**Kick-off: fixed-gear city bicycle**

Our city customers ride 5 to 10 km a day on mostly flat streets. They want a bicycle with nothing to shift and little to service. Many want to try fixed gear but keep the option of coasting. We plan one frame size and 20,000 bicycles a year.

**What it must do**
- Carry a 100 kg rider. Nothing may yield under 1,000 N on the saddle, 1,000 N on one pedal, or 500 N down on one end of the handlebar.
- Change between fixed drive and coasting at home, with a spanner and no new parts.
- Travel 5 to 6.5 m per crank turn.
- Keep the chain taut until it has stretched by 1%.
- Have two independent hand brakes. Each gives at least 300 N at its tyre, in the dry, for 180 N at the lever.
- Offer at least 100 mm of saddle height adjustment.

**Limits**
- Mass: 14 kg at most, complete.
- Width: 500 mm at most, for hallways and gaps in traffic.
- Environment: parked outdoors all year, in rain and road salt.
- Standard: ISO 4210 for city bicycles. This includes 25 degrees of lean before a pedal touches the ground, and 60 degrees of steering each way.

**What it must fit**
Wear parts must come from any bicycle shop:
- tyres 25-622, up to 8 bar
- chain 1/2 x 1/8 in
- screw-on sprockets, 1.37 in x 24

**Cost**
The factory cost is to be 190 euros or less, ready to ship. Processes and suppliers are open. Where the cost aim and the mass limit pull apart, spend the mass first.

# The design

The brief leaves me two hard problems: a drive that can be fixed or free without a tensioner, and brakes strong enough for 180 N of hand. The rest is a frame that holds these at low cost.

**Fixed or free on one wheel**

I consider a single threaded hub on which the rider swaps sprockets. It needs a sprocket tool and a second part kept in a drawer, so it fails the brief. I thread the hub at both ends instead. A 16-tooth freewheel goes on one end, and a 16-tooth fixed cog on the other with a left-hand lockring that stops it unscrewing. The rider turns the wheel round. With a 44-tooth chainring the ratio is 2.75, and 2.75 x π x 672 mm gives 5.8 m per crank turn. The ring and the freewheel run 45 mm from the middle plane and the cog at 44 mm, so the chain runs within 1 mm of straight either way.

Fixed drive pushes back through the lower run of chain, so a sprung tensioner is out. The chain has 96 links, or 1,219 mm. A stretch of 1% is 12 mm, which the axle takes up in 6 mm. Taking out a pair of links moves the axle 12.7 mm, and I want that covered too. An eccentric bottom bracket with that travel would need a shell over 50 mm across. Slots in the rear frame ends cost only a milling cut. They open rearward and give about 22 mm of travel with the nuts fully seated.

**What the frame carries**

Cost and mass settle the frame material. Aluminium would be lighter, but it needs heat treatment after welding. S355 steel tube is sawn, mitred, TIG-welded and powder-coated, and 14 kg leaves room for it. The top tube is 25 x 1.5 mm, the down tube 28 x 1.8 and the seat tube 28 x 1.6. The chainstays are 18 x 1.5 and the seatstays 15 x 1. The forged track ends carry a ball for each stay, so a square-cut tube seats at any lean and leaves a groove for the weld. One track end and one chainstay serve both sides, which saves tools.

The bracket axis stands 271 mm above the ground. With the pedal down, its outer end touches at 27 degrees of lean. A bracket 10 mm lower would touch at about 24, so I go no lower. The wheelbase is 1,000 mm.

A 1,000 N foot on a 170 mm crank pulls 1,000 x 170 / 89 = 1,910 N in the chain. The pedal spindle is 42CrMo4, hardened, with a 12 mm journal. With the load at the platform's outer edge it sees 1,000 x 91 / 168 = about 540 MPa where the journal meets its collar's fillet, against a yield of about 900. The cranks are forged 6061 on a square taper, and the bracket runs on two 6903 sealed bearings.

The fork has two flat oval blades, 20 x 28 x 1.8 mm, which curve in to a turned steerer. Forged ends carry 2.5 mm lips that hold the wheel if the nuts slacken. The headset is threadless, with two sealed bearings in pressed cups.

**Stopping with 180 N**

The lever's wire sits 18 mm from its pivot and the fingers press about 40 mm out, so 180 N gives 180 x 40 / 18 = 400 N in the wire. The simplest caliper hangs both arms on the centre bolt. With the wire 44 mm out and the pads 50 mm down, each pad gets 44 / 50 = 0.88 of the wire's pull. With a friction of 0.38 on both pads, at a radius of 310 mm against the tyre's 336, that is about 250 N at the tyre, which is too little.

I therefore give one arm its own pivot, 22 mm to the side and 17 mm down. A lug on this arm lifts a screw in the other, so both pads press alike. The moments on the two arms give 1.43 times the wire's pull at each pad, or about 400 N at the tyre. At the longest reach the factor is 1.24, still about 350 N. The pads stand 1.5 mm off the rim and close after 14 degrees of lever. Their slots allow a reach of 46 to 56 mm, because the rear rim moves with the axle.

**Bar, saddle and wheels**

The bar is one 22 x 3 mm aluminium tube with upturned horns, 428 mm wide over its wrap. A drop bar would give more hand positions, but it costs more bending and tape. With 500 N on one horn's tip, the bar sees 120 MPa in bending and 43 in torsion at the stem's edge, about 141 combined, against a yield of 240. A bonded sleeve makes the standard 25.4 mm clamp diameter.

The seat post is 250 mm long. It can rise until 80 mm remains in the frame, where a ring marks the limit, and it can sink 160 mm from there. At full height, with the rider at the saddle's wide part, the load acts 140 mm behind the post at the collar: 140,000 / 945 = 148 MPa, against 240. The saddle is a glass-filled nylon shell with a foam pad on two 8 mm hardened steel rails.

The rims are closed aluminium extrusions, 37 mm deep, which keeps the hoop's mean radius at eight section depths for rolling. A bonded sleeve closes the seam. Each wheel has 32 spokes, crossed to carry the rear wheel's drive torque, and an aluminium hub on two sealed bearings.

**Making and assembling 20,000**

This volume pays for forging dies on the cranks, hubs, stem, brake arms and frame ends, and for moulds on the pedals and saddle. The forgings get at least 3 degrees of draft in aluminium, 7 in steel, and a flat parting, except on the cranks, where it steps out with the arm. The chainring and caliper bridge are blanked from plate. Clamp caps and the rail jaw are sawn from extrusions. Tyres, tubes, spokes, chain, freewheel, bearings, cables and screws are bought.

Each pair of stays is welded to its track end first, then the frame and fork in jigs. Cup seats, bracket threads and the fork's brake seat are cut after welding, and masked from the coat. Then come the headset and fork, bracket, cranks and pedals, the built wheels and chain, the calipers, the bar with its levers, the cables, and last the saddle.

**Where it stands against the brief**

- Saddle load: post 148 MPa, as above. The rails see about 535 MPa with the rider at the saddle's wide part, against about 900 for hardened 42CrMo4. I estimate 70 MPa in the shell against 110. To be tested.
- Pedal load: missed in the bracket and pedal bearings, as below. I estimate about 157 MPa in the chainstays against 355, without the peak at the mitre. The first frames go to the pedalling test. To be tested.
- Bar load: 141 MPa in the bar. The clamped joint is to be tested.
- Fixed or free: met, by turning the wheel.
- Travel per turn: met, 5.8 m in the range of 5 to 6.5.
- Chain stretch: met. 6 mm is needed, and about 13 mm lies behind the new chain's position.
- Braking: about 400 N front and 350 N rear at the longest reach, with assumed friction and no losses in cable or return spring. ISO 4210 presses 25 mm from the blade's end, 33 mm from its pivot. There the rear gives 350 x 33 / 40 = about 290 N, which misses the 300 asked, so the wire must sit nearer the pivot. To be tested.
- Saddle height: met, 160 mm of the 100 asked.
- Mass: met, 12.6 kg of 14.
- Width: met, 428 mm of 500.
- Lean and steering: met, 27 degrees for 25, and over 100 each way for 60.
- Outdoor use: sealed or covered bearings and mostly coated steel. The spindles, bracket cups and crown race are only blackened and need a zinc-flake coat. Corrosion is to be tested.
- Standard wear parts: met by size for tyres, chain and sprockets. The brake pads are our own. Shop pads with M6 studs must replace them, in wider slots. The rim at 8 bar is to be tested.
- ISO 4210 as a whole: missed, because it has no chain guard, nor reflectors except on the pedals. A chain guard and front, rear and wheel reflectors must be added. The rest is to be tested.
- Cost: not costed, so the 190 euros aren't shown. Every part and process must be priced before release. The steel frame, the shared left and right parts and the bought drive parts serve it.

Some weak spots remain. The pedal axis passes 88 mm from the front tyre, so a toe can touch the turned wheel. ISO 4210 measures the clearance forward from the pedal's middle, 136 mm out. The tyre's rearmost point swings 336 - 45 = 291 mm from the steering axis, so out there it stands 291 - √(291² - 136²) = 34 mm farther forward. That makes 88 + 34 = 122 mm, against the 100 asked without toe clips. Only a longer front end or shorter cranks would keep every toe clear, so the manual must warn of it. With the rear axle fully forward, the tyre runs about 2 mm from the rear caliper's plate. A stone could jam the wheel there, so the plate's lower edge must be hollowed over the tyre, clear of the bolt holes, until 6 mm is left, as ISO 4210 asks at the frame. The chainstays, then 5.5 mm from the tyre, must be dimpled for the same gap. The rear pads must be reset whenever the axle moves. A pad left unset can cut the tyre, so the rim's flat sides must grow to hold it over the whole travel. One foot at 1,000 N puts 1,000 x 166.5 / 61 = 2.7 kN down on the nearer bracket bearing. On the drive side the chain adds 1,910 x 75.5 / 61 = 2.4 kN rearward, 3.6 kN in all, so the races may dent and need a test. A 6903 is rated for about 2.5 kN at rest, so each cup must take a stronger bearing, such as sealed needle rollers with a thrust ring. A foot at the pedal's outer edge puts 1,000 x 82 / 73.5 = 1.1 kN on its 688 bearing, rated for about 0.7 kN at rest, so a bigger one must go in, such as a 608 in a thicker barrel. The centring screws rely on thread lock, and must be longer to take a locknut. The brake spring's leg enters a 3.2 mm hole with no lead-in, which makes it slow to fit, so the hole must be countersunk. The head tube's cup seats need a piloted reamer, because a whole frame fits few mills.

None of these changes is in the model that follows yet. All of them hold up its release.

design.py (build123d, millimetres) builds the pieces and their assembly, and ends with product, the parts list, where each made piece names the folder of its shop programs. Its other words: bodies: what moves as one, the first standing still; joins: how the copies of a body hold; joints: a tree, each at 0 in the pose drawn; stops: copies that meet at the end of a range; couples: gears, screws, belts and cables; followers: pushed along until they touch; rolls: how it runs on the floor; springs: their two ends; cables: drawn only; order: each copy with the way it comes from, and how far; show: about six seconds of the product at work; stands: false if it is held, hung or bolted down; along: threaded on before the wire is fixed; seat: steadied by a rider; carries: the load of its use; yearly: how many are made in a year; spec: the ratings, loads, sizes and flows of such a product; tolerances: datums, sizes and fits that matter, by piece. Part 1 of 3:

FILE: design.py
"""Single-speed city bicycle with a flip-flop hub. +x is its right side, +y forward."""
from functools import cache
from math import asin, atan2, cos, degrees, hypot, radians, sin, sqrt, tan

from build123d import *


X, Y, Z = Vector(1, 0, 0), Vector(0, 1, 0), Vector(0, 0, 1)
SIDES = (1, -1)  # right, left
CUT = Mode.SUBTRACT
CUP_PRESS, RACE_PRESS, BEARING_PRESS, BEARING_FLOAT = 0.09, 0.06, 0.015, 0.15
SLIP, DRAFT, STEEL_DRAFT, DRILL_POINT = 0.1, 3, 7, tan(radians(31))

# Frame
WHEEL_R, WHEELBASE, BRACKET_Y, BRACKET_DROP = 336, 1000, 410, 65
LEAN, FORK_OFFSET = 18, 45  # head and seat tubes stand at 72 degrees
HEAD_D, HEAD_FOOT, HEAD_LENGTH, HEAD_BORE = 37, 390, 125, 33
TOP_D, MAIN_D, TOP_WALL, DOWN_WALL, TOP_HEIGHT, DOWN_JOINT, SEAT_LENGTH = 25, 28, 1.5, 1.8, 787, 424, 580
SHELL_D, SHELL_WIDTH, SHELL_BORE, SHELL_THREAD = 40, 68, 33, 15
BSC_D, BSC_PITCH, LOCK_D = 34.8, 25.4 / 24, 32.8  # ISO 6696 and 6698: 1.37 and 1.29 in x 24
CHAINSTAY_D, SEATSTAY_D = 18, 15  # stays and blades have no taper
CHAINSTAY_WALL, SEATSTAY_WALL = 1.5, 1
STAY_JOINT, CHAINSTAY_START, SEATSTAY_START, CHAINSTAY_X = 548, 45, 50, 17
PLATE, AXLE_SLOT, SLOT_STOCK, REAR_SPACING, FRONT_SPACING = 5, 10, 1.5, 120, 100
NOSE = 24  # the tapered tips of stays and blades are forged on the track ends and fork ends
BRIDGE, REAR_BRAKE_R, FRONT_BRAKE_R = 14, 359, 360
TIE_D, TIE_Y = 12, 356  # chainstay bridge
BOTTLE_AT, RACK_AT, BOSS_D, BOSS_HEIGHT = (202, 266), 360, 7.5, 2
SEAT_WALL, POST_SEAT, POST_SEAT_DEPTH = 1.6, 25, 240  # reamed for a 25.0 post
SEAT_SLIT, SEAT_SLIT_LENGTH, VENT, DRAIN = 2, 32, 4, 3
# Fork and headset, as heights along the steering axis
STEERER_FOOT, BLADE_JOINT, CROWN, STEERER_TOP = 343, 372, 378, 602
CROWN_D, STEERER_D, STEERER_BORE, CUP_SIZE, RACE_BORE = 32, 28.6, 22, 34, 30  # 1 1/8 in threadless, SHIS EC34/30
CUP_SEAT, RACE_SEAT = CUP_SIZE - CUP_PRESS, RACE_BORE + RACE_PRESS
STAR_SEAT, STAR_DEPTH = 25, 22
BLADE_WIDTH, BLADE_DEPTH, BLADE_WALL = 20, 28, 1.8  # flat oval tube
BLADE_START, BLADE_KNEE, BLADE_BEND, BRAKE_FACE, SPOT_D = 35, (38, 345), 50, 15, 20
LIP_AT, LIP_R, LIP_HEIGHT = (9.5, -10.5), 3.5, 2.5  # lips under the nuts keep the front wheel in if they slacken (ISO 4210-2)
CUP_D, CUP_HEIGHT, CUP_SPIGOT, CUP_BORE = 45, 9, 10, 31
HEAD_BEARING, HEAD_CHAMFER, CONE_R, CONE_DEPTH, RING_SKIRT = (30.2, 41, 6.5), 2, 17.5, 2, 6
SPACER_D, SPACER_HEIGHT, COVER_HEIGHT = 35, 12, 4
STEER_RIGHT, STEER_LEFT = -104.7, 111  # the steering turns until the brake or the bar meets the frame
# Stem, bar and levers
STEM_LENGTH, STEM_DROP, STEM_HEIGHT, STEM_D, STEM_NECK, STEM_WIDTH = 80, 7, 40, 36, 30, 38
FACE_HEIGHT, FACE_WALL, FACE_GAP, FACE_SEAT, FACE_SCREWS = 48, 3.2, 1, 8, (22, 37)
PINCH_Y, PINCH_Z, PINCH_X, SLIT = -19.5, 10, 12, 2
BAR_D, BAR_WALL = 22, 3
BULGE_D, BULGE_LAND, BULGE_LENGTH, BULGE_WALL = 25.4, 44, 120, 0.8
BAR_PLUG, PLUG_BARB = 20, 4
BAR_WIDTH, BAR_BEND, HORN = 400, 44, ((96, 15), (75, 60))  # the horn's legs: length, rise
TAPE_FROM, TAPE, TAPE_LAP = 100, 3, 15
LEVER_X, LEVER_DROP, LEVER_HALF, LEVER_FLOOR, LEVER_SLOT = 90, 30, 7, 8, 7
LEVER_PIVOT, LEVER_CABLE, LEVER_NOSE, LEVER_PULL = (15, 25), 43, -6, 14
LEVER_CAP, LEVER_SCREWS = (19, 37, 2.5), 29
ADJUSTER_THREAD, ADJUSTER_HEAD, ADJUSTER_OUT, FERRULE = 16, 9, 5, 6  # the socket takes the ferrule of a 5 mm brake housing
# Calipers: x across, y up, z out from the bridge plate, origin on the centre bolt
SIDE_PIVOT, REACH, ARM_HUB, HUB_R, SLEEVE_D, SLEEVE_FLANGE = (22, -17), 50, 19, 8.5, 11, 2.7
CALIPER_PLATE, BRAKE_SPACER = 6, (16, 8)
Y_WEB, C_WEB, FOOT_IN, FOOT_OUT, PAD_SLOT = (1, 9), (10, 20), 24, 30, (15, 5.5)
SLOT_REACH, FOOT_LENGTH = 51, 24  # the slots give the pads a reach of 46 to 56, so the rear pair follows the axle along the track ends
SLEEVE_LENGTH, FOOT_TOP = ARM_HUB + 0.3, 10.5 - SLOT_REACH
SLEEVE_TOP = SLEEVE_LENGTH + SLEEVE_FLANGE
ADJUSTER, CABLE_CLAMP, WIRE_X = (-44, 43, 8), (-47, -13), -43.4
FINGER_X, LUG_TOP, CENTRING = 13.2, -10, 12  # the lug of the C arm lifts the screw in the finger of the Y arm, so both pads travel and press alike
SPRING_R, SPRING_WIRE, SPRING_PITCH, SPRING_HOOK = 10.25, 3, 3.3, 4.5
SPRING_Y, SPRING_SLOT = (BRAKE_SPACER[0] + SPRING_WIRE) / 2, (5.2, SPRING_WIRE + 0.2)  # the coil rests on the spacer, and its hook slides in a slot of the Y arm
SPRING_ENDS, SPRING_Z, SPRING_WRAP, SPRING_PRELOAD = ((12, SPRING_Y, -1), (-21, SPRING_Y, 8)), -11, 360, 10
PAD_LENGTH, PAD_HEIGHT, PAD_THICK = 40, 10, 5
SHOE, SHOE_KEY, SHOE_KEY_X = (32, 8, 6), (3.5, 5.5), 11  # the rubber is moulded round the shoe and through its two countersunk holes
PAD_TILT = (1, -5.5)  # each pair follows the rim
Y_SWING, C_SWING = 1.7, -2.55  # the arms' angles when the pads meet the rim
CLIP_Y, CLIP_EYE, CLIP_STRIP, CLIP_EAR, CLIP_SCREW_Y = (400, 665), TOP_D / 2 + 2.5, 0.8, 2, -19
# Seat
POST_D, POST_BORE, POST_LENGTH, POST_TOP, POST_SPIGOT = POST_SEAT - 0.08, 19, 250, 722, 40
POST_SOCKET, SPIGOT_ROOT, POST_HEAD_WIDTH = 20.5, 1.5, 28
LEAST_INSERTION, MARK_DEPTH = 80, 0.15  # a ring marks it (ISO 4210-2)
COLLAR_D, COLLAR_HEIGHT, COLLAR_SCREW_Y, COLLAR_EAR, COLLAR_SLIT = 35, 14, -19, 10, 3
RAIL_D = 8
RAIL_X, RAIL_REAR, RAIL_NOSE, CLAMP_LENGTH, CRADLE_PARTING = 22, (30, -78, 32), (6, 92, 27), 34, -6
RAIL_THREAD, SOCKET_DEPTH, SOCKET_FLOOR, SOCKET_MOUTH, NOSE_SLOT = 8, 9, 3.5, 0.6, 2.5  # the sockets in the nose are slots, for the scatter of the bent rails
ROCKER_R, ROCKER_Z, UNDER_R, UNDER_ARC, TILT_SLOT, ROCKER_WASHER = 42, 28, 57, (245, 282), (18, 9), (18, 14, 3)  # tilts 5 degrees each way
HEAD_UNDER = ROCKER_Z - UNDER_R
SADDLE_RIM, FOAM, SHELL_WALL = 16, 9, 2.8
SADDLE_ROWS = [(-104, 44, 30, 7), (-92, 58, 37, 8), (-58, 67, 37, 7), (-18, 54, 35, 5), (26, 33, 32, 3), (80, 25, 30, 1), (136, 20, 27, 0), (151, 16, 22, 0), (158, 10, 14, 0)]  # place, half width, height, channel
SHELL_ROWS = sorted([*SADDLE_ROWS[:-2], (115, 22, 28, 0)])  # the shell ends short of the nose, and one more row keeps its wall even there
# Drive
CHAIN_PITCH, LINKS, ROLLER_D, CHAINLINE, RING_TEETH, COG_TEETH = 12.7, 96, 7.8, 45, 44, 16  # 1/2 x 1/8 in chain
RING_THICK, RING_BCD, RING_BORE, SPIDER_TOP = 2.5, 110, 90, 57
SPIDER_ARMS, RING_SEAT = range(36, 360, 72), CHAINLINE + RING_THICK / 2
COG_HUB, COG_WIDTH, COG_THICK, LOCK_WIDTH = 43, 8.5, 3, 5
CRANK_LENGTH, CRANK_ANGLE, CRANK_IN, CRANK_OUT, CRANK_SEAT, CRANK_WELL, PEDAL_FACE = 170, -7, 41, 71, 59, 21, 76
PULLER_D, PULLER_FROM = 22, CRANK_SEAT + 1.5  # M22 x 1 for the standard crank puller
CRANK_PARTING = ((40, 52), (156, 68))  # the arm steps out between these places
SQUARE, SQUARE_TAPER, SOCKET_STOCK, SPINDLE_END, SQUARE_FROM, BRACKET_BEARING_X = 12.65, 2, 0.7, 56.5, 40, 27  # JIS square taper, 113 long
SOCKET_PRESS = 0.09  # the cranks stand as drawn up, 1.3 past hand-tight and with 2.5 left under the bolt (ISO 6695)
CUP_FROM, CUP_FLANGE, CUP_FLATS, CUP_PINS, CRANK_THREAD = SHELL_WIDTH / 2 - 13, 4, 36, (28, 3, 2), 18
PEDAL_D, PEDAL_PITCH, PEDAL_COLLAR, PEDAL_JOURNAL, PEDAL_BEARING_X = 14.29, 1.27, 11, 12, 93  # 9/16 in x 20
PEDAL_THREAD, PEDAL_FLATS, PEDAL_SCREW, PEDAL_FILLET, PEDAL_NECK = 13, 15, 12, 2.5, PEDAL_D - 0.65 * PEDAL_PITCH
PEDAL_BUSH, PEDAL_SEAL, BUSH_X = (PEDAL_JOURNAL, 14, 10), (PEDAL_JOURNAL, 16, 3), 17  # ISO 3547 bush behind a lip seal
PEDAL_END, PEDAL_HALF, PEDAL_THICK, REFLECTOR, REFLECTOR_X = 105, 36, 14, (50, 8, 3), 60
REFLECTOR_SEAT, REFLECTOR_WALL = PEDAL_HALF - REFLECTOR[2] - 0.5, 2.5
BRACKET_BEARING, HUB_BEARING, PEDAL_BEARING = (17, 30, 7, 21.2), (10, 26, 8, 15.1), (8, 16, 5, 10.6)  # 6903, 6000, 688
SPINDLE_SEAT, SPINDLE_STEP, PEDAL_SEAT = BRACKET_BEARING[0] + 0.01, BRACKET_BEARING_X + 11, PEDAL_BEARING[1] - SLIP
# Wheels
BEAD_R, RIM_R, RIM_WIDTH, TYRE_WIDTH = 311, 317, 23, 25  # ISO 5775: 25-622
RIM_DEPTH = 37
RIM_SLEEVE, RIM_SLEEVE_WALL, RIM_SEAM = 7.5, 1.5, 0.02  # degrees of the hoop, but for the wall; the seam lies opposite the valve
TYRE_R = WHEEL_R - TYRE_WIDTH / 2
RIM_TAPE = 0.5  # it covers the bed from wall to wall, and the beads sit on it
TYRE_ROOM = [(BEAD_R + RIM_TAPE, 7.5), (RIM_R, 7.5), (TYRE_R - 1, 10), (TYRE_R + 7, 7), (WHEEL_R - 3, 2)]
SPOKES, LACING, SPOKE_D, SPOKE_LENGTH, SPOKE_HOOK, SPOKE_HEAD = 32, 67.5, 2, 278, 4.5, (4, 1.5)  # three-cross; drawn straight where they bend over the flange and each other
SPOKE_THREAD, SPOKE_PITCH, SPOKE_THREADED = 2.3, 25.4 / 56, 10  # DIN 79012 FG 2.3
NIPPLE_R, NIPPLE_HOLE, ACCESS_HOLE, ACCESS_DEPTH, VALVE_HOLE = RIM_R - RIM_DEPTH + 3, 4.4, 8, RIM_DEPTH - 8, 6.5
NIPPLE_LENGTH, NIPPLE_PLAIN, NIPPLE_TOP, NIPPLE_SLOT = 11, 5, 3.5, 1
NIPPLE_SQUARE, NIPPLE_KEY = (3.3, 3.3, 0.8), 4  # for a 3.3 mm spoke key
FLANGE_R, FLANGE_HOLES_R, FLANGE_THICK, FLANGE_CONE, SPOKE_HOLE, HUB_BORE = 29, 25, 3, 8, 2.6, 14
FRONT_FLANGE, REAR_FLANGE, COG_SHOULDER, LOCK_FROM = 33.5, 29, 37, 45
AXLE_D, AXLE_PITCH, AXLE_OUT, LOCKNUT = 9.525, 25.4 / 26, 20, 9  # 3/8 in x 26
FRONT_VALVE, REAR_VALVE = 30, 213
# Standard screws: head diameter, head height, key
CAP = {3: (5.5, 3, 2.5), 4: (7, 4, 3), 5: (8.5, 5, 4), 8: (13, 8, 6)}
BUTTON = {4: (7.6, 2.2, 2.5), 5: (9.5, 2.75, 3), 6: (10.5, 3.3, 4)}
NUT, THIN_NUT, WASHER = 5.2, 3, {5: (5.3, 10, 1), 6: (6.4, 12, 1.6)}


def polar(r, angle):
    return Vector(r * cos(radians(angle)), r * sin(radians(angle)))


def facing(at, way, across=None):
    """A place whose z points along way."""
    way = Vector(way).normalized()
    return Location(Plane(at, across - way * way.dot(across), way) if across else Plane(at, z_dir=way))


def point(place, *at):
    return (place * Pos(*at)).position


def direction(place, way):
    return point(place, way) - place.position


def spun(*points, flat=0):
    """A solid of revolution about z through (radius, height) points."""
    return oval_hoop(Face(Wire.make_polygon(points)), flat)


def hoop(section):
    """A section, x the radius and y the height, revolved about z; its seam lies on -x."""
    with BuildPart() as body:
        with BuildSketch(Plane((0, 0, 0), -X, Y)):
            add(section)
        revolve(axis=Axis.Z)
    return body.part


def oval_hoop(section, flat):
    """A hoop that is drawn out along y by flat."""
    if not flat:
        return hoop(section)
    with BuildPart() as body:
        with BuildSketch(Plane.XZ):
            add(section)
            mirror(about=Plane.YZ)
        extrude(amount=flat / 2, both=True)
        with PolarLocations(0, 2):
            add(Pos(0, flat / 2) * Solid.revolve(Plane.XZ * section, 180, Axis.Z))
    return body.part


def ring(bore, d, low, high):
    return spun((bore / 2, low), (d / 2, low), (d / 2, high), (bore / 2, high))


def rod(at, way, d, length):
    return Solid.make_cylinder(d / 2, length, Plane(at, z_dir=way))


def drilled(at, way, d, depth):
    """A hole that ends in the drill's point."""
    return facing(at, way) * spun((0, 0), (d / 2, 0), (d / 2, depth), (0, depth + d / 2 * DRILL_POINT))


def through(at, d):
    """A hole along z."""
    return rod((*at, -25), Z, d, 50)


def route(points, radii, closed=False):
    """A line through points, with a radius at each corner."""
    points, arcs = [Vector(p) for p in points], []
    for k, r in enumerate(radii, 0 if closed else 1):
        at = points[k]
        a, b = ((points[j % len(points)] - at).normalized() for j in (k - 1, k + 1))
        half = radians(a.get_angle(b)) / 2
        arcs.append((at + a * (r / tan(half)), at + (a + b).normalized() * (r / sin(half) - r), at + b * (r / tan(half))) if r else (at,))
    arcs = arcs + [arcs[0][:1]] if closed else [points[:1], *arcs, points[-1:]]
    edges = []
    for before, arc in zip(arcs, arcs[1:]):
        if len(before) == 3:
            edges.append(Edge.make_three_point_arc(*before))
        edges.append(Edge.make_line(before[-1], arc[0]))
    return Wire(edges)


def rounded(*corners):
    """A face through (x, y, corner radius) points."""
    face = Face(route([c[:2] for c in corners], [c[2] for c in corners], True))
    return face if face.normal_at().Z > 0 else -face


def oblong(at, width, height, radius):
    return rounded(*[(at[0] + a * width / 2, at[1] + b * height / 2, radius) for a, b in ((1, 1), (-1, 1), (-1, -1), (1, -1))])


def disc(at, radius):
    return Face(Wire.make_circle(radius, Plane(at, z_dir=Z)))


def drafted(face, low, parting, high, edge=1.5, angle=DRAFT):
    """A face drawn out to both sides of its parting plane, with draft and rounded edges."""
    halves = [Solid.extrude_taper(face, Z * depth, angle) for depth in (high - parting, parting - low)]
    if edge:
        halves = [half.fillet(edge, half.edges().group_by(Axis.Z)[-1]) for half in halves]
    return Pos(0, 0, parting) * halves[0].fuse(halves[1].mirror(Plane.XY))


def block(at, *size):
    return Solid.make_box(*size, Plane(Vector(at) - Vector(size) / 2))


def bent(path, d, wall=0):
    """Rod or tube along a path."""
    with BuildPart() as body:
        with BuildSketch(Plane(path @ 0, z_dir=path % 0)):
            Circle(d / 2)
            if wall:
                Circle(d / 2 - wall, mode=CUT)
        sweep(path=path)
    return body.part


def hexagon(flats, low, high):
    with BuildPart() as body:
        with BuildSketch(Plane.XY.offset(low)):
            RegularPolygon(flats / 2, 6, major_radius=False)
        extrude(amount=high - low)
    return body.part


# Where things stand
REAR_AXLE, FRONT_AXLE = Vector(0, 0, WHEEL_R), Vector(0, WHEELBASE, WHEEL_R)
BRACKET = Vector(0, BRACKET_Y, WHEEL_R - BRACKET_DROP)
HEAD = Pos(FRONT_AXLE) * Rot(LEAN, 0, 0) * Pos(0, -FORK_OFFSET, 0)
SEAT = Pos(BRACKET) * Rot(LEAN, 0, 0)
UP = direction(SEAT, Z)
STAYS = facing(REAR_AXLE, point(SEAT, 0, 0, STAY_JOINT) - REAR_AXLE, X)
FORK = facing(FRONT_AXLE, point(HEAD, 0, 0, BLADE_JOINT) - FRONT_AXLE, X)
HEAD_TOP = HEAD_FOOT + HEAD_LENGTH
COVER_AT = HEAD_TOP + CUP_HEIGHT + CONE_DEPTH
STEM_AT = COVER_AT + COVER_HEIGHT + 3 * SPACER_HEIGHT + STEM_HEIGHT / 2
STEM = HEAD * Pos(0, 0, STEM_AT)
STEM_FACE = Rot(-STEM_DROP, 0, 0) * Pos(0, STEM_LENGTH, 0)
BAR = Pos((STEM * STEM_FACE).position)
CLAMP = Pos(0, -21, 32) * Rot(-LEAN, 0, 0)  # the level rail clamp, from the top of the post
SADDLE = SEAT * Pos(0, 0, POST_TOP) * CLAMP
END_X = (REAR_SPACING + PLATE) / 2
TOP_ENDS = [p.position + UP * ((TOP_HEIGHT - p.position.Z) / UP.Z) for p in (SEAT, HEAD)]
DOWN_ENDS = [BRACKET, point(HEAD, 0, 0, DOWN_JOINT)]


# ---------------------------------------------------------------- frame
def seatstay_ends(side):
    return point(STAYS, side * END_X, 0, SEATSTAY_START), point(SEAT, side * 6, 0, STAY_JOINT)


def chainstay_ends(side):
    return REAR_AXLE + X * side * END_X + (BRACKET - REAR_AXLE).normalized() * CHAINSTAY_START, BRACKET + X * side * CHAINSTAY_X


def laid(ends, side=1):
    return facing(ends[0], ends[1] - ends[0], X * side)


def notch(place, at, way, d, reach=45):
    """A hole saw's cut, (start, direction, diameter, depth), in the coordinates of the tube at place."""
    way = Vector(way).normalized()
    return point(place.inverse(), at - way * reach), direction(place.inverse(), way), d, 2 * reach


def tube(d, wall, length, holes=(), start=0):
    """A straight tube along z with its mitres and holes."""
    with BuildPart() as body:
        with BuildSketch(Plane.XY.offset(start)):
            Circle(d / 2)
            Circle(d / 2 - wall, mode=CUT)
        extrude(amount=length - start)
        for hole in holes:
            add(rod(*hole), mode=CUT)
    return body.part


def seated(d, wall):
    """How far from the centre of a ball of its own diameter a square-cut tube sits."""
    return sqrt(wall * (d - wall))


def top_tube():
    a, b = TOP_ENDS
    return TOP_D, TOP_WALL, (b - a).length, [notch(laid(TOP_ENDS), a, UP, MAIN_D), notch(laid(TOP_ENDS), b, UP, HEAD_D)]


def down_tube():
    (a, b), place = DOWN_ENDS, laid(DOWN_ENDS)
    mitres = [notch(place, a, X, SHELL_D), notch(place, a, UP, MAIN_D), notch(place, b, UP, HEAD_D)]
    return MAIN_D, DOWN_WALL, (b - a).length, mitres + [((0, -MAIN_D / 2, z), Y, BOSS_D, 5) for z in BOTTLE_AT]


def seat_tube():
    return MAIN_D, SEAT_WALL, SEAT_LENGTH, [notch(SEAT, BRACKET, X, SHELL_D)]


def chainstay():
    a, b = ends = chainstay_ends(1)
    drain = ((0, CHAINSTAY_D / 2, (b - a).length - 30), -Y, DRAIN, CHAINSTAY_D)
    return CHAINSTAY_D, CHAINSTAY_WALL, (b - a).length, [notch(laid(ends), b, X, SHELL_D), drain], seated(CHAINSTAY_D, CHAINSTAY_WALL)


def seatstay(side):
    a, b = ends = seatstay_ends(side)
    holes = [notch(laid(ends, side), point(SEAT, 0, 0, STAY_JOINT), UP, MAIN_D), ((SEATSTAY_D / 2, 0, RACK_AT), -X, BOSS_D, 4)]
    drain = ((-SEATSTAY_D / 2, 0, 20), X, DRAIN, 3)
    return SEATSTAY_D, SEATSTAY_WALL, (b - a).length, [*holes, drain], seated(SEATSTAY_D, SEATSTAY_WALL)


def between(stay_ends, place, d):
    """Half the length of a bridge along z between two stays, and its two mitres."""
    cuts = []
    for side in SIDES:
        a, b = stay_ends(side)
        level = Vector(0, b.Y - a.Y, b.Z - a.Z).normalized()
        at = a + (b - a) * ((place.position - a).dot(level) / (b - a).dot(level))
        cuts.append(notch(place, at, b - a, d, 15))
    return abs(at.X) - 2, cuts


BRAKE_BRIDGE = STAYS * Pos(0, 0, REAR_BRAKE_R) * Rot(0, 90, 0)

TIE = facing(REAR_AXLE + (BRACKET - REAR_AXLE) * (TIE_Y / BRACKET_Y), X, BRACKET - REAR_AXLE)
SEAT_RELIEF = ((0, -MAIN_D / 2, SEAT_LENGTH - SEAT_SLIT_LENGTH + 10), Y, VENT, 4)
BRIDGE_HOLE = ((0, -BRIDGE / 2, 0), Y, 6.2, BRIDGE)
TIE_VENT = ((0, -TIE_D / 2, 0), Y, 3, 3)
HEAD_VENTS = [((0, -HEAD_D / 2, z), Y, VENT, 4) for z in (24, 104)]
SHELL = SEAT * Rot(0, 90, 0)
SHELL_DRAINS = [notch(SHELL, BRACKET, UP, 6, SHELL_D / 2), notch(SHELL, BRACKET, BRACKET - DOWN_ENDS[1], 6, SHELL_D / 2)[:3] + (SHELL_D / 2,)]


def make_top_tube():
    return tube(*top_tube())


def make_down_tube():
    return tube(*down_tube())


def make_seat_tube():
    with BuildPart() as body:
        add(tube(*seat_tube()))
        add([rod(*SEAT_RELIEF), rod(Z * SEAT_LENGTH, -Z, POST_SEAT, POST_SEAT_DEPTH)], mode=CUT)
        with Locations(SEAT_RELIEF[0]):
            Box(SEAT_SLIT, 8, SEAT_SLIT_LENGTH, align=(Align.CENTER, Align.CENTER, Align.MIN), mode=CUT)
    return body.part


def make_chainstay():
    return tube(*chainstay())


def make_seatstay(side):
    return tube(*seatstay(side))


def make_brake_bridge():
    half, mitres = between(seatstay_ends, BRAKE_BRIDGE, SEATSTAY_D)
    with BuildPart() as body:
        Box(BRIDGE, BRIDGE, 2 * half)
        for hole in (*mitres, BRIDGE_HOLE):
            add(rod(*hole), mode=CUT)
    return body.part


def make_chainstay_bridge():
    half, mitres = between(chainstay_ends, TIE, CHAINSTAY_D)
    with BuildPart() as body:
        add(ring(TIE_D - 2 * CHAINSTAY_WALL, TIE_D, -half, half))
        for hole in (*mitres, TIE_VENT):
            add(rod(*hole), mode=CUT)
    return body.part


def make_head_tube():
    outer, bore, seat, deep = HEAD_D / 2, HEAD_BORE / 2, CUP_SEAT / 2, CUP_SPIGOT + 2
    end = [(bore, deep), (seat, deep), (seat, 0), (outer, 0)]
    with BuildPart() as body:
        add(spun(*end, *[(r, HEAD_LENGTH - z) for r, z in reversed(end)]))
        for hole in HEAD_VENTS:
            add(rod(*hole), mode=CUT)
    return body.part


def both_ends(half):
    """A profile for z above 0, and its mirror image."""
    return spun(*half, *[(r, -z) for r, z in reversed(half) if z])


def make_bracket_shell():
    face, core = SHELL_WIDTH / 2, BSC_D / 2 - 0.55
    inner = face - SHELL_THREAD
    with BuildPart() as body:
        add(both_ends([(SHELL_BORE / 2, inner - 4), (core, inner - 4), (core, inner), (BSC_D / 2, inner), (BSC_D / 2, face), (SHELL_D / 2, face)]))
        add([rod(*hole) for hole in SHELL_DRAINS], mode=CUT)
    return body.part


def nose(d, flat=0):
    """A ball that tapers down into a plate; a tube seats on it at any lean, and leaves a groove for the weld. flat is that of an oval tube."""
    slope = degrees(asin(d / 2 / NOSE))
    with BuildSketch() as half:
        with BuildLine():
            arc = CenterArc((0, 0), d / 2, -slope, 90 + slope)
            Polyline(arc @ 1, (0, -NOSE), arc @ 0)
        make_face()
    return oval_hoop(half.face(), flat)


def end_plate(*outline):
    return drafted(rounded(*outline), -PLATE / 2, 0, PLATE / 2, 0.8, STEEL_DRAFT)


def track_end_forging():
    """x forward and y up from the axle; the slot opens rearward, and each stay has a nose."""
    tips = [(Vector(way.Y, way.Z).normalized(), reach, d) for way, reach, d in ((BRACKET - REAR_AXLE, CHAINSTAY_START, CHAINSTAY_D), (direction(STAYS, Z), SEATSTAY_START, SEATSTAY_D))]
    lower, upper = ([(*tuple(u * reach + Z.cross(u) * (d / 2 - 2) * s)[:2], 2) for s in (-1, 1)] for u, reach, d in tips)
    slot = AXLE_SLOT / 2 - SLOT_STOCK
    with BuildPart() as body:
        add(end_plate((-24, slot, 3), (12, slot, 3), (12, -slot, 3), (-24, -slot, 3), (-24, -14, 4), (24, -14, 20), *lower, (21, 10, 8), *upper, (-2, 14, 8), (-24, 14, 4)))
        add([facing(u * reach, u, Z) * nose(d) for u, reach, d in tips])
    return body.part


def fork_end_forging():
    """y runs up the blade and z outward; the axle's slot opens downward."""
    slot = AXLE_SLOT / 2 - SLOT_STOCK
    half = [(slot, slot, 3), (slot, -15, 3), (14, -15, 4), (14, 10, 20), (BLADE_DEPTH / 2 - 2, BLADE_START, 2)]
    with BuildPart() as body:
        add(end_plate(*half, *[(-x, y, r) for x, y, r in reversed(half)]))
        add(facing(Y * BLADE_START, Y, Z) * nose(BLADE_WIDTH, BLADE_DEPTH - BLADE_WIDTH))
        with Locations(*[(side * LIP_AT[0], LIP_AT[1]) for side in SIDES]):
            add(drafted(disc((0, 0), LIP_R), -PLATE / 2 + 1, 0, PLATE / 2 + LIP_HEIGHT, 0.8, STEEL_DRAFT))
    return body.part


AXLE_SLOTS = {"rear": (Vector(9, 0), Vector(-32, 0)), "front": (Vector(0, 0), Vector(0, -23))}  # the round end, and a point outside the mouth


def slotted(forging, end, mouth):
    with BuildPart() as body:
        add(forging)
        with BuildSketch():
            SlotCenterPoint((end + mouth) / 2, end, AXLE_SLOT)
        extrude(amount=2 * PLATE, both=True, mode=CUT)
    return body.part


def make_track_end():
    return slotted(track_end_forging(), *AXLE_SLOTS["rear"])


def make_fork_end():
    return slotted(fork_end_forging(), *AXLE_SLOTS["front"])


def make_boss():
    return spun((2.5, -5), (BOSS_D / 2 - 0.05, -5), (BOSS_D / 2 - 0.05, 0), (4.75, 0), (4.75, BOSS_HEIGHT), (2.5, BOSS_HEIGHT))


# ---------------------------------------------------------------- fork and headset
BRAKE_HOLE_Z = FRONT_BRAKE_R - STEERER_FOOT


def make_steerer():
    crown, top, bore = CROWN - STEERER_FOOT, STEERER_TOP - STEERER_FOOT, STEERER_BORE / 2
    with BuildPart() as body:
        add(spun((bore, 0), (CROWN_D / 2, 0), (CROWN_D / 2, crown), (RACE_SEAT / 2, crown), (RACE_SEAT / 2, crown + 6), (STEERER_D / 2, crown + 9),
                 (STEERER_D / 2, top - 0.5), (STEERER_D / 2 - 0.5, top), (STAR_SEAT / 2, top), (STAR_SEAT / 2, top - STAR_DEPTH - 4), (bore, top - STAR_DEPTH - 4)))
        add(rod((0, -CROWN_D, BRAKE_HOLE_Z), Y, 6.2, 2 * CROWN_D), mode=CUT)
        for side in SIDES:
            add(rod((0, side * BRAKE_FACE, BRAKE_HOLE_Z), Y * side, SPOT_D, 5), mode=CUT)
    return body.part


def blade_path():
    ball, knee = Vector((FRONT_SPACING + PLATE) / 2, 0, BLADE_START), Vector(BLADE_KNEE[0], 0, BLADE_KNEE[1])
    return route([ball + (knee - ball).normalized() * seated(BLADE_WIDTH, BLADE_WALL), knee, (0, 0, hypot(BLADE_JOINT, FORK_OFFSET))], [BLADE_BEND])


def blade_place(side):
    return FORK * Rot(0, 0, 90 - 90 * side)


def blade_holes(side):
    drain = (((FRONT_SPACING + PLATE - BLADE_WIDTH) / 2 - 2, 0, BLADE_START + 20), X, DRAIN, 5)
    return notch(blade_place(side), point(HEAD, 0, 0, BLADE_JOINT), -UP, CROWN_D, 36), drain


def make_fork_blade(side):
    path = blade_path()
    with BuildPart() as body:
        with BuildSketch(Plane(path @ 0, Y, path % 0)):
            SlotOverall(BLADE_DEPTH, BLADE_WIDTH)
            SlotOverall(BLADE_DEPTH - 2 * BLADE_WALL, BLADE_WIDTH - 2 * BLADE_WALL, mode=CUT)
        sweep(path=path)
        add([rod(*hole) for hole in blade_holes(side)], mode=CUT)
    return body.part


def make_headset_cup():
    _, d, width = HEAD_BEARING
    floor, spigot, seat, cone = CUP_HEIGHT - width, CUP_SIZE / 2, d / 2 + 0.01, d / 2 - HEAD_CHAMFER
    return spun((CUP_BORE / 2, -CUP_SPIGOT), (spigot - 0.3, -CUP_SPIGOT), (spigot, 1 - CUP_SPIGOT), (spigot, 0), (CUP_D / 2 - 2, 0), (CUP_D / 2, 2), (CUP_D / 2, CUP_HEIGHT),
                (seat + 0.3, CUP_HEIGHT), (seat, CUP_HEIGHT - 0.3), (seat, floor + seat - cone), (cone - 0.7, floor - 0.7), (CUP_BORE / 2, floor - 0.7))


def make_headset_outer_ring():
    _, d, width = HEAD_BEARING
    return spun((18, 0), (d / 2 - HEAD_CHAMFER, 0), (d / 2, HEAD_CHAMFER), (d / 2, width), (18, width))


def make_headset_inner_ring():
    bore, _, width = HEAD_BEARING
    return spun((bore / 2, 0), (18, 0), (18, width), (CONE_R, width), (bore / 2, width - CONE_R + bore / 2))


def make_crown_race():
    bore = RACE_BORE / 2
    return spun((bore + 0.4, 0), (CUP_D / 2, 0), (CUP_D / 2, 2), (CONE_R, 2), (CONE_R, 3), (CONE_R - CONE_DEPTH, 3 + CONE_DEPTH), (bore, 3 + CONE_DEPTH), (bore, 0.4))


def make_compression_ring():
    bore, skirt = STEERER_D / 2 + 0.03, HEAD_BEARING[0] / 2 - 0.01
    with BuildPart() as body:
        add(spun((bore, -RING_SKIRT), (skirt, -RING_SKIRT), (skirt, skirt - CONE_R), (CONE_R, 0), (CONE_R, CONE_DEPTH), (bore, CONE_DEPTH)))
        with Locations((0, -CONE_R, 0)):
            Box(SLIT, 10, 20, mode=CUT)
    return body.part


def make_headset_cover():
    bore, skirt = STEERER_D / 2 + SLIP, CUP_D / 2 - 2
    return spun((bore, 0), (skirt, 0), (skirt, -1.2), (CUP_D / 2, -1.2), (CUP_D / 2, 1), (SPACER_D / 2 + 0.5, COVER_HEIGHT), (bore, COVER_HEIGHT))


def make_headset_spacer():
    return ring(STEERER_D + 0.2, SPACER_D, 0, SPACER_HEIGHT)


def make_star_nut():  # its springy barbs, drawn as they sit in the steerer
    r = STAR_SEAT / 2 + 0.03
    return spun((3, 0), (5, 0), (r, 2), (r, 3), (5, 1), (5, 9), (r, 11), (r, 12), (5, 10), (3, 10))


def make_top_cap():
    return spun((3.3, -2), (STEERER_D / 2 - 0.3, -2), (STEERER_D / 2 - 0.3, 0), (SPACER_D / 2, 0), (SPACER_D / 2, 1.5), (9, 4), (6.7, 4), (3.3, 0.6))


# ---------------------------------------------------------------- stem, bar and levers
def stem_forging():
    """Parted on the bicycle's middle plane."""
    r, high = STEM_D / 2, STEM_HEIGHT / 2 + 1
    barrel = both_ends([(0, high + 2), (r - 1, high), (r, high - 1)])
    neck = rod((0, 0, 0), STEM_FACE.position, STEM_NECK, STEM_LENGTH - 10)
    head = STEM_FACE * Plane.YZ.location * drafted(oblong((-9 - FACE_GAP, 0), 18, FACE_HEIGHT, 4), -STEM_WIDTH / 2, 0, STEM_WIDTH / 2, 2.5)
    ears = Plane.YZ * drafted(oblong((PINCH_Y + 2, 0), 17, 2 * PINCH_Z + 13, 6), -PINCH_X, 0, PINCH_X, 1)
    with BuildPart() as body:
        add([barrel, neck, head, ears])
    return body.part


def face_holes(y):
    return [point(STEM_FACE, FACE_SCREWS[0] * a / 2, y, FACE_SCREWS[1] * b / 2) for a in SIDES for b in SIDES]


STEM_CORE = (STEM_FACE.position, -STEM_FACE.position.normalized(), 20, STEM_LENGTH - 4)


def make_stem():
    ends = [block((0, 0, s * (STEM_HEIGHT / 2 + 5)), STEM_D + 2, STEM_D + 2, 10) for s in SIDES]
    bar_seat = STEM_FACE * rod((-STEM_WIDTH, 0, 0), X, BULGE_D, 2 * STEM_WIDTH)
    pinch_holes = [rod((0, PINCH_Y, s * PINCH_Z), X * s * way, d, PINCH_X + 1) for s in SIDES for way, d in ((1, 5.5), (-1, 5))]
    with BuildPart() as body:
        add(stem_forging())
        add([*ends, bar_seat, through((0, 0), STEERER_D + 0.04), block((0, PINCH_Y, 0), SLIT, 20, 2 * STEM_HEIGHT)], mode=CUT)
        add([drilled(*STEM_CORE), *pinch_holes, *[rod(at, STEM_CORE[1], 5, 21) for at in face_holes(0)]], mode=CUT)
    return body.part


def cap_section(height, wall, bar):
    """The half of a clamp that is screwed over a bar of that diameter."""
    with BuildSketch() as shape:
        with Locations(((FACE_GAP + FACE_SEAT) / 2, 0)):
            RectangleRounded(FACE_SEAT - FACE_GAP, height, 1.2)
        Circle(bar / 2 + wall)
        Circle(bar / 2, mode=CUT)
        split(bisect_by=Plane.YZ.offset(FACE_GAP))
    return shape.sketch


def make_faceplate():
    with BuildPart() as body:
        extrude(Plane.YZ * cap_section(FACE_HEIGHT, FACE_WALL, BULGE_D), amount=STEM_WIDTH / 2, both=True)
        with Locations(Plane.XZ), GridLocations(*FACE_SCREWS, 2, 2):
            Hole(2.75)
    return body.part


def horn(side):
    corners = [Vector(side * BAR_WIDTH / 2, 0, 0)]
    for length, rise in HORN:
        corners.append(corners[-1] + (Y * length).rotate(Axis.X, rise))
    return corners


def bar_path():
    return route(horn(-1)[::-1] + horn(1), [BAR_BEND] * 4)


def make_handlebar():
    return bent(bar_path(), BAR_D, BAR_WALL)


def make_bar_sleeve():
    """Knurled where the stem grips it; it is slid on before the horns are bent, and bonded after anodising."""
    bore, end = BAR_D / 2 + SLIP, BULGE_LENGTH / 2
    return both_ends([(bore, end), (bore + BULGE_WALL, end), (BULGE_D / 2, BULGE_LAND / 2)])


def make_bar_tape(side):
    path = route([X * side * TAPE_FROM, *horn(side)], [BAR_BEND] * 2)
    laps, r = int(path.length / TAPE_LAP), BAR_D / 2 + TAPE
    with BuildPart() as body:
        add(bent(path, BAR_D + 2 * TAPE, TAPE))
        with Locations(*[facing(path @ (k / laps), path % (k / laps), X + Y + Z) for k in range(1, laps)]):
            add(spun((r - 0.8, 0), (r + 1, -0.5), (r + 1, 3)), mode=CUT)  # the edge of each lap
    return body.part


def plug(d, length, cap, wall, barbs=0):
    """A soft, hollow plug: the cap stands on z = 0, and the stem's root and barbs are 3% over a bore of d."""
    r, core = 1.03 * d / 2, 1.03 * d / 2 - wall + 0.1
    teeth = [p for z in (k * PLUG_BARB - length for k in range(1, barbs + 1)) for p in ((r, z - PLUG_BARB / 2), (r, z - 0.2), (r - 0.2, z))]
    return spun((0, 0), (core, 0), (core + 0.2, -length), (r - 0.6, -length), *teeth, (r, -2.5), (r, 0), (cap / 2, 0), (cap / 2 - 0.03, wall / 2), (cap / 2 - 1.5, wall), (0, wall))


def make_bar_plug():
    return plug(BAR_D - 2 * BAR_WALL, BAR_PLUG, BAR_D + 2 * TAPE - 1, 2, barbs=4)


def lever_bracket_forging():
    """x runs outward along the bar, y away from it."""
    r, nose, ear = BAR_D / 2 + 3, LEVER_NOSE - 1, LEVER_CAP[1] / 2
    band = Rot(0, 90, 0) * both_ends([(0, LEVER_HALF - 1), (r - 1, LEVER_HALF - 1.5), (r, LEVER_HALF - 2.5)])
    outline = rounded((-5.5, 6, 2.5), (5.5, 6, 2.5), (5.5, 17.5, 2), (22, 17.5, 6), (22, 31, 6), (11, 50, 4), (nose, 50, 2.5), (nose, 35, 3), (-2, 27, 8))
    with BuildPart() as body:
        add(band)
        split(bisect_by=Plane((0, 3, 0), z_dir=Y))
        add([drafted(outline, -LEVER_HALF, 0, LEVER_HALF, 1), drafted(oblong((0, FACE_GAP + 4.5), 2 * LEVER_HALF, 9, 2.5), -ear, 0, ear, 1)])
    return body.part


def make_lever_bracket():
    slot = Solid.extrude(Pos(0, 0, -LEVER_SLOT / 2) * rounded((LEVER_FLOOR, 0, 25), (60, 0, 0), (60, 60, 0), (LEVER_FLOOR, 60, 0)), Z * LEVER_SLOT)
    seat, adjuster = block((LEVER_NOSE - 5, LEVER_CABLE, 0), 10, 24, 20), rod((LEVER_NOSE - 1, LEVER_CABLE, 0), X, 6, LEVER_FLOOR - LEVER_NOSE + 2)
    screws = [rod((0, 0, s * LEVER_SCREWS / 2), Y, 4, 12) for s in SIDES]
    with BuildPart() as body:
        add(lever_bracket_forging())
        add([rod((-20, 0, 0), X, BAR_D, 40), slot, seat, adjuster, *screws, through(LEVER_PIVOT, 4.98)], mode=CUT)
    return body.part


def make_lever_cap():
    width, height, wall = LEVER_CAP
    with BuildPart() as body:
        extrude(Plane.YZ * cap_section(height, wall, BAR_D), amount=width / 2, both=True)
        with Locations(Plane.XZ), GridLocations(0, LEVER_SCREWS, 1, 2):
            Hole(2.25)
    return body.part


def wire_groove():  # the wire is laid in from the side, and swings here as the blade turns
    x, y, out = LEVER_PIVOT[0], LEVER_CABLE, LEVER_FLOOR - 1
    return Pos(0, 0, -1) * Solid.extrude_taper(rounded((x, y - 1, 0.5), (x, y + 1, 0.5), (out, y + 1.2, 0.5), (out, y - 5, 0.5)), Z * LEVER_SLOT, -5)


def lever_blade_forging():
    half, heel = LEVER_SLOT / 2 - 0.4, LEVER_PIVOT[1] - 6.5
    head = rounded((LEVER_FLOOR + 0.6, heel, 6), (21.5, heel, 6), (23, 37, 8), (40, 51, 2), (36, 55, 2), (LEVER_FLOOR, 49, 4), (LEVER_FLOOR, 36, 20))
    finger = rounded((27, 42, 2), (45, 53, 30), (67, 57, 12), (73, 68, 2), (68, 70.5, 2), (63, 63, 8), (42, 60, 30), (23, 50, 2))
    with BuildPart() as body:
        add([drafted(head, -half, 0, half, 1), drafted(finger, -6, 0, 6)])
        add(wire_groove(), mode=CUT)
    return body.part


def make_lever_blade():
    nipple = through((LEVER_PIVOT[0], LEVER_CABLE), 7)  # for its 7 mm barrel nipple
    with BuildPart() as body:
        add(lever_blade_forging())
        add([through(LEVER_PIVOT, 5.03), nipple], mode=CUT)
    return body.part


def make_barrel_adjuster():
    return spun((1.1, -ADJUSTER_THREAD), (3, -ADJUSTER_THREAD), (3, 0), (4.25, 0), (4.25, ADJUSTER_HEAD), (FERRULE / 2, ADJUSTER_HEAD), (FERRULE / 2, 3), (1.1, 3 - (FERRULE / 2 - 1.1) * DRILL_POINT))


# ---------------------------------------------------------------- calipers
def caliper_bridge_outline():
    return [(-10, 11, 8), (-10, -7, 8), (21, -28.5, 8), (33, -19, 8), (17, 18, 5)]


def make_caliper_bridge():
    with BuildPart() as body:
        with BuildSketch():
            add(rounded(*caliper_bridge_outline()))
        extrude(amount=CALIPER_PLATE)
        for at, d in (((0, 0), 6), (SIDE_PIVOT, 6), (SPRING_ENDS[0][:2], SPRING_WIRE + 0.2)):
            with Locations(at):
                Hole(d / 2)
    return body.part


def make_brake_spacer():
    return ring(6.2, BRAKE_SPACER[0], 0, BRAKE_SPACER[1])


def arm_forging(outline, web, pivot, side, *bosses):
    parting = sum(web) / 2
    hub_boss = drafted(disc(pivot, HUB_R), -1, parting, ARM_HUB + 1, 0.5)
    foot = drafted(oblong((side * (FOOT_IN + FOOT_OUT) / 2, 1 - SLOT_REACH), 9, FOOT_LENGTH, 3), 0.5, parting, ARM_HUB - 0.5)
    with BuildPart() as body:
        add([drafted(rounded(*outline), web[0], parting, web[1]), hub_boss, foot, *bosses])
    return body.part

def y_arm_forging():
    outline = [(FINGER_X + 4.5, -6.5, 2), (FINGER_X + 4.5, 2, 2), (9, 2, 2), (4, 8, 4), (-17, 13, 25), (-39, 39, 2), (-45, 36, 2), (-32, 18, 30), (-26, 2, 16), (-36.5, -20, 30), (-31.5, -43, 2),
               (-24, -43, 2), (-22, -21, 20), (-11, -8, 14)]
    adjuster = drafted(oblong((ADJUSTER[0], ADJUSTER[1] - 4), 13, 10, 3), 0.5, sum(Y_WEB) / 2, 2 * ADJUSTER[2] - 1)
    return arm_forging(outline, Y_WEB, (0, 0), -1, adjuster)


def c_arm_forging():
    outline = [(24, -43, 2), (31.5, -43, 2), (35, -22, 25), (29, 3, 30), (14, 20.5, 22), (-13, 22, 36), (-38, 2, 30), (-50, -10, 2), (-45, -16, 2), (-32, -5, 30), (-9, 11, 22), (10, 9.6, 11),
               (14.5, -6, 10), (14.5, -21, 4), (23, -30, 14)]
    parting = sum(C_WEB) / 2
    lug = drafted(oblong((FINGER_X + 2, LUG_TOP - 4), 11, 8, 1.5), Y_WEB[0], parting, C_WEB[1] - 1, 0.5)
    with BuildPart() as body:
        add(arm_forging(outline, C_WEB, SIDE_PIVOT, 1, lug, drafted(disc(CABLE_CLAMP, 6.5), C_WEB[0] - 0.5, parting, C_WEB[1] + 0.5, 0.8)))
        add(rod((WIRE_X, CABLE_CLAMP[1] - 10, C_WEB[0] - 0.6), Y, 2.2, 25), mode=CUT)  # the wire stands 0.6 out of this groove until it is clamped
    return body.part


def slot_bar(place, length, width, depth):
    with BuildPart() as body:
        with BuildSketch(place):
            SlotOverall(length, width)
        extrude(amount=depth, both=True)
    return body.part


def brake_arm(forging, pivot, side, *cuts):
    """The pivot is faced and reamed; the foot has two flats and a slot for the pad."""
    flats = [block((side * x, FOOT_TOP - 12, 0), 8, 24, 50) for x in (FOOT_IN - 4, FOOT_OUT + 4)]
    faces = [rod((*pivot, z), Z, 2 * HUB_R + 2, 2) for z in (-2, ARM_HUB)]
    pad_slot = slot_bar(facing((side * (FOOT_IN + FOOT_OUT) / 2, -SLOT_REACH, ARM_HUB / 2), X, Y), *PAD_SLOT, 5)
    with BuildPart() as body:
        add(forging)
        add([through(pivot, SLEEVE_D), *faces, *flats, pad_slot, *cuts], mode=CUT)
    return body.part


def make_y_arm():
    seat, centring = Vector(ADJUSTER), rod((FINGER_X, LUG_TOP, sum(Y_WEB) / 2), Y, 4, 20)
    return brake_arm(y_arm_forging(), (0, 0), -1, block(seat + Y * 5, 20, 10, 30), rod(seat + Y, -Y, 6, 17), slot_bar(Pos(SPRING_ENDS[1]), *SPRING_SLOT, Y_WEB[1]), centring)


def make_c_arm():
    return brake_arm(c_arm_forging(), SIDE_PIVOT, 1, through(CABLE_CLAMP, 5))


def make_pivot_sleeve():
    r = SLEEVE_D / 2 - 0.04
    return spun((3.05, 0), (r - 0.3, 0), (r, 0.3), (r, SLEEVE_LENGTH), (r + 2, SLEEVE_LENGTH), (r + 2, SLEEVE_TOP), (3.05, SLEEVE_TOP))


def spring_path():
    """A coil round the spacer, hooked into the bridge and the Y arm; braking winds it up."""
    start, end = SPRING_ENDS
    coil = [Vector(0, SPRING_Y - SPRING_R, SPRING_Z + SPRING_PITCH * angle / 360) + polar(SPRING_R, 90 + angle) for angle in range(0, SPRING_WRAP + 1, 30)]
    legs = route([start, (*start[:2], coil[0].Z), coil[0]], [SPRING_HOOK]), route([coil[-1], (*end[:2], coil[-1].Z), end], [SPRING_HOOK])
    return Wire([*legs[0].edges(), Edge.make_spline(coil, tangents=[-X, -X], scale=False), *legs[1].edges()])


def make_brake_spring():
    return bent(spring_path(), SPRING_WIRE)


def make_pad_shoe():
    with BuildPart() as body:
        Box(*SHOE, align=(Align.CENTER, Align.CENTER, Align.MIN))
        Hole(2.5)
        with Locations(Plane.YX), GridLocations(0, 2 * SHOE_KEY_X, 1, 2):
            CounterSinkHole(SHOE_KEY[0] / 2, SHOE_KEY[1] / 2, counter_sink_angle=90)
    return body.part


def make_brake_pad():
    with BuildPart() as body:
        with BuildSketch():
            RectangleRounded(PAD_LENGTH, PAD_HEIGHT, 1.5)
        extrude(amount=SHOE[2])
        extrude(body.faces().sort_by(Axis.Z)[-1], amount=PAD_THICK, taper=6)
        with Locations((0, 0, SHOE[2] + PAD_THICK)), GridLocations(11, 0, 3, 1):
            Cylinder(1, 2 * PAD_HEIGHT, rotation=(90, 0, 0), mode=CUT)
        add([make_pad_shoe(), rod((0, 0, 0), Z, 5, SHOE[2])], mode=CUT)
    return body.part


def make_cable_clip():
    r = TOP_D / 2
    with BuildPart() as body:
        with BuildSketch():
            add([disc((0, 0), r + CLIP_STRIP), disc((-CLIP_EYE, 0), 2.5 + CLIP_STRIP), oblong((0, -r - 4), 2 * CLIP_EAR, 12, 0)])
            add([disc((0, 0), r), disc((-CLIP_EYE, 0), 2.5), oblong((-r, 0), 5, 3, 0), oblong((0, -r - 4), 2 * (CLIP_EAR - CLIP_STRIP), 14, 0)], mode=CUT)
        extrude(amount=3.5, both=True)
        add(rod((-5, CLIP_SCREW_Y, 0), X, 3.2, 10), mode=CUT)
    return body.part


# ---------------------------------------------------------------- seat
def seat_collar_forging():
    half = COLLAR_HEIGHT / 2
    with BuildPart() as body:
        add(drafted(disc((0, 0), COLLAR_D / 2), -half, 0, half))
        add(drafted(oblong((0, COLLAR_SCREW_Y + 2), 2 * COLLAR_EAR + 2, 15, 2.5), 1 - half, 0, half - 1))
    return body.part


def make_seat_collar():
    screw = [rod((x, COLLAR_SCREW_Y, 0), X * way, d, 15) for x, way, d in ((COLLAR_EAR, 1, 10), (0, 1, 5.5), (0, -1, 5))]
    with BuildPart() as body:
        add(seat_collar_forging())
        add([through((0, 0), MAIN_D + 0.04), block((0, COLLAR_SCREW_Y, 0), COLLAR_SLIT, 20, 20), *screw], mode=CUT)
    return body.part


def post_profile():
    r, socket, floor = POST_D / 2, POST_SOCKET / 2, -POST_SPIGOT - 2
    return [(POST_BORE / 2, -POST_LENGTH), (r - 0.5, -POST_LENGTH), (r, 0.5 - POST_LENGTH), (r, 0), (socket + 1, 0), (socket, -1), (socket, floor), (POST_BORE / 2, floor - 2)]


def make_seat_post():
    with BuildPart() as body:
        add(spun(*post_profile()))
        add(hoop(disc((POST_D / 2 + 1 - MARK_DEPTH, LEAST_INSERTION - POST_LENGTH), 1)), mode=CUT)
    return body.part


def post_head_forging():
    r, half = POST_D / 2, POST_HEAD_WIDTH / 2
    with BuildPart() as body:
        add(spun((0, -POST_SPIGOT - 2.5), (r - 1, -POST_SPIGOT - 1.2), (r, -POST_SPIGOT), (r, 8), (r - 4, 12), (0, 13)))
        add(CLAMP * Plane.YZ.location * drafted(rounded((-18, -7.5, 3), (-16, HEAD_UNDER - 1.7, 4), (22, HEAD_UNDER - 1.7, 4), (33, -14, 4), (21, -7.5, 4)), -half, 0, half, 2))
    return body.part


def make_post_head():
    r = (POST_SOCKET - SLIP) / 2
    spigot = [hoop(rounded((r, -POST_SPIGOT, 0), (r + 16, -POST_SPIGOT, 0), (r + 16, 0, SPIGOT_ROOT), (r, 0, SPIGOT_ROOT))), rod((0, 0, -POST_SPIGOT), -Z, POST_D + 1, 5)]
    with BuildPart() as under:
        with BuildSketch(Plane.YZ):
            SlotArc(Edge.make_circle(UNDER_R + 4, Plane((0, ROCKER_Z, 0)), *UNDER_ARC), 8)
        extrude(amount=15, both=True)
    seats = [rod((-15, 0, ROCKER_Z), X, 2 * ROCKER_R, 30), under.part, slot_bar(Rot(0, 0, 90), *TILT_SLOT, 1 - HEAD_UNDER)]
    with BuildPart() as body:
        add(post_head_forging())
        add([*spigot, *[CLAMP * cut for cut in seats]], mode=CUT)
    return body.part


def rocker_washer_section():
    _, length, thick = ROCKER_WASHER
    with BuildSketch() as shape:
        with Locations((0, HEAD_UNDER)):
            RectangleRounded(length, 2 * thick, 0.5)
        with Locations((0, ROCKER_Z)):
            Circle(UNDER_R, mode=CUT)
    return shape.sketch


def make_rocker_washer():
    with BuildPart() as body:
        extrude(Plane.YZ * rocker_washer_section(), amount=ROCKER_WASHER[0] / 2, both=True)
        with Locations((0, 0, HEAD_UNDER)):
            Hole(4.25)
    return body.part


def rail_cradle_forging():
    with BuildPart() as rocker:
        add(drafted(oblong((0, 0), 24, CLAMP_LENGTH - 4, 3), -16, CRADLE_PARTING, -3, 0))
        with Locations((0, 0, ROCKER_Z)):
            Cylinder(ROCKER_R, 30, rotation=(0, 90, 0), mode=Mode.INTERSECT)
    with BuildPart() as body:
        add(drafted(oblong((0, 0), 2 * RAIL_X + 14, CLAMP_LENGTH, 5), -10, CRADLE_PARTING, -1, 1))
        add(rocker.part)
        with GridLocations(2 * RAIL_X, 0, 2, 1):
            Cylinder(RAIL_D / 2, 2 * CLAMP_LENGTH, rotation=(90, 0, 0), mode=CUT)
    return body.part


def make_rail_cradle():
    with BuildPart() as body:
        add(rail_cradle_forging())
        Hole(4.5)
    return body.part


def rail_jaw_section():
    half = [(RAIL_X + 7, 1, 0.5), (RAIL_X + 6, 7, 4), (8, 11, 1.5), (8, 18, 1.5)]
    with BuildSketch() as shape:
        add(rounded(*half, *[(-x, z, r) for x, z, r in reversed(half)]))
        with GridLocations(2 * RAIL_X, 0, 2, 1):
            Circle(RAIL_D / 2, mode=CUT)
    return shape.sketch


def make_rail_jaw():
    with BuildPart() as body:
        extrude(Plane.XZ * rail_jaw_section(), amount=CLAMP_LENGTH / 2, both=True)
        Hole(4)
    return body.part


def rail_path(side):
    corners = [RAIL_REAR, (*RAIL_REAR[:2], 14), (RAIL_X, -48, 0), (RAIL_X, 38, 0), (*RAIL_NOSE[:2], 6), RAIL_NOSE]
    return route([(side * x, y, z) for x, y, z in corners], [12] * 4)


def make_saddle_rail(side):
    path = rail_path(side)
    with BuildPart() as body:
        add(bent(path, RAIL_D))
        add([rod(path @ end, -Z, 4, RAIL_THREAD) for end in (0, 1)], mode=CUT)
    return body.part
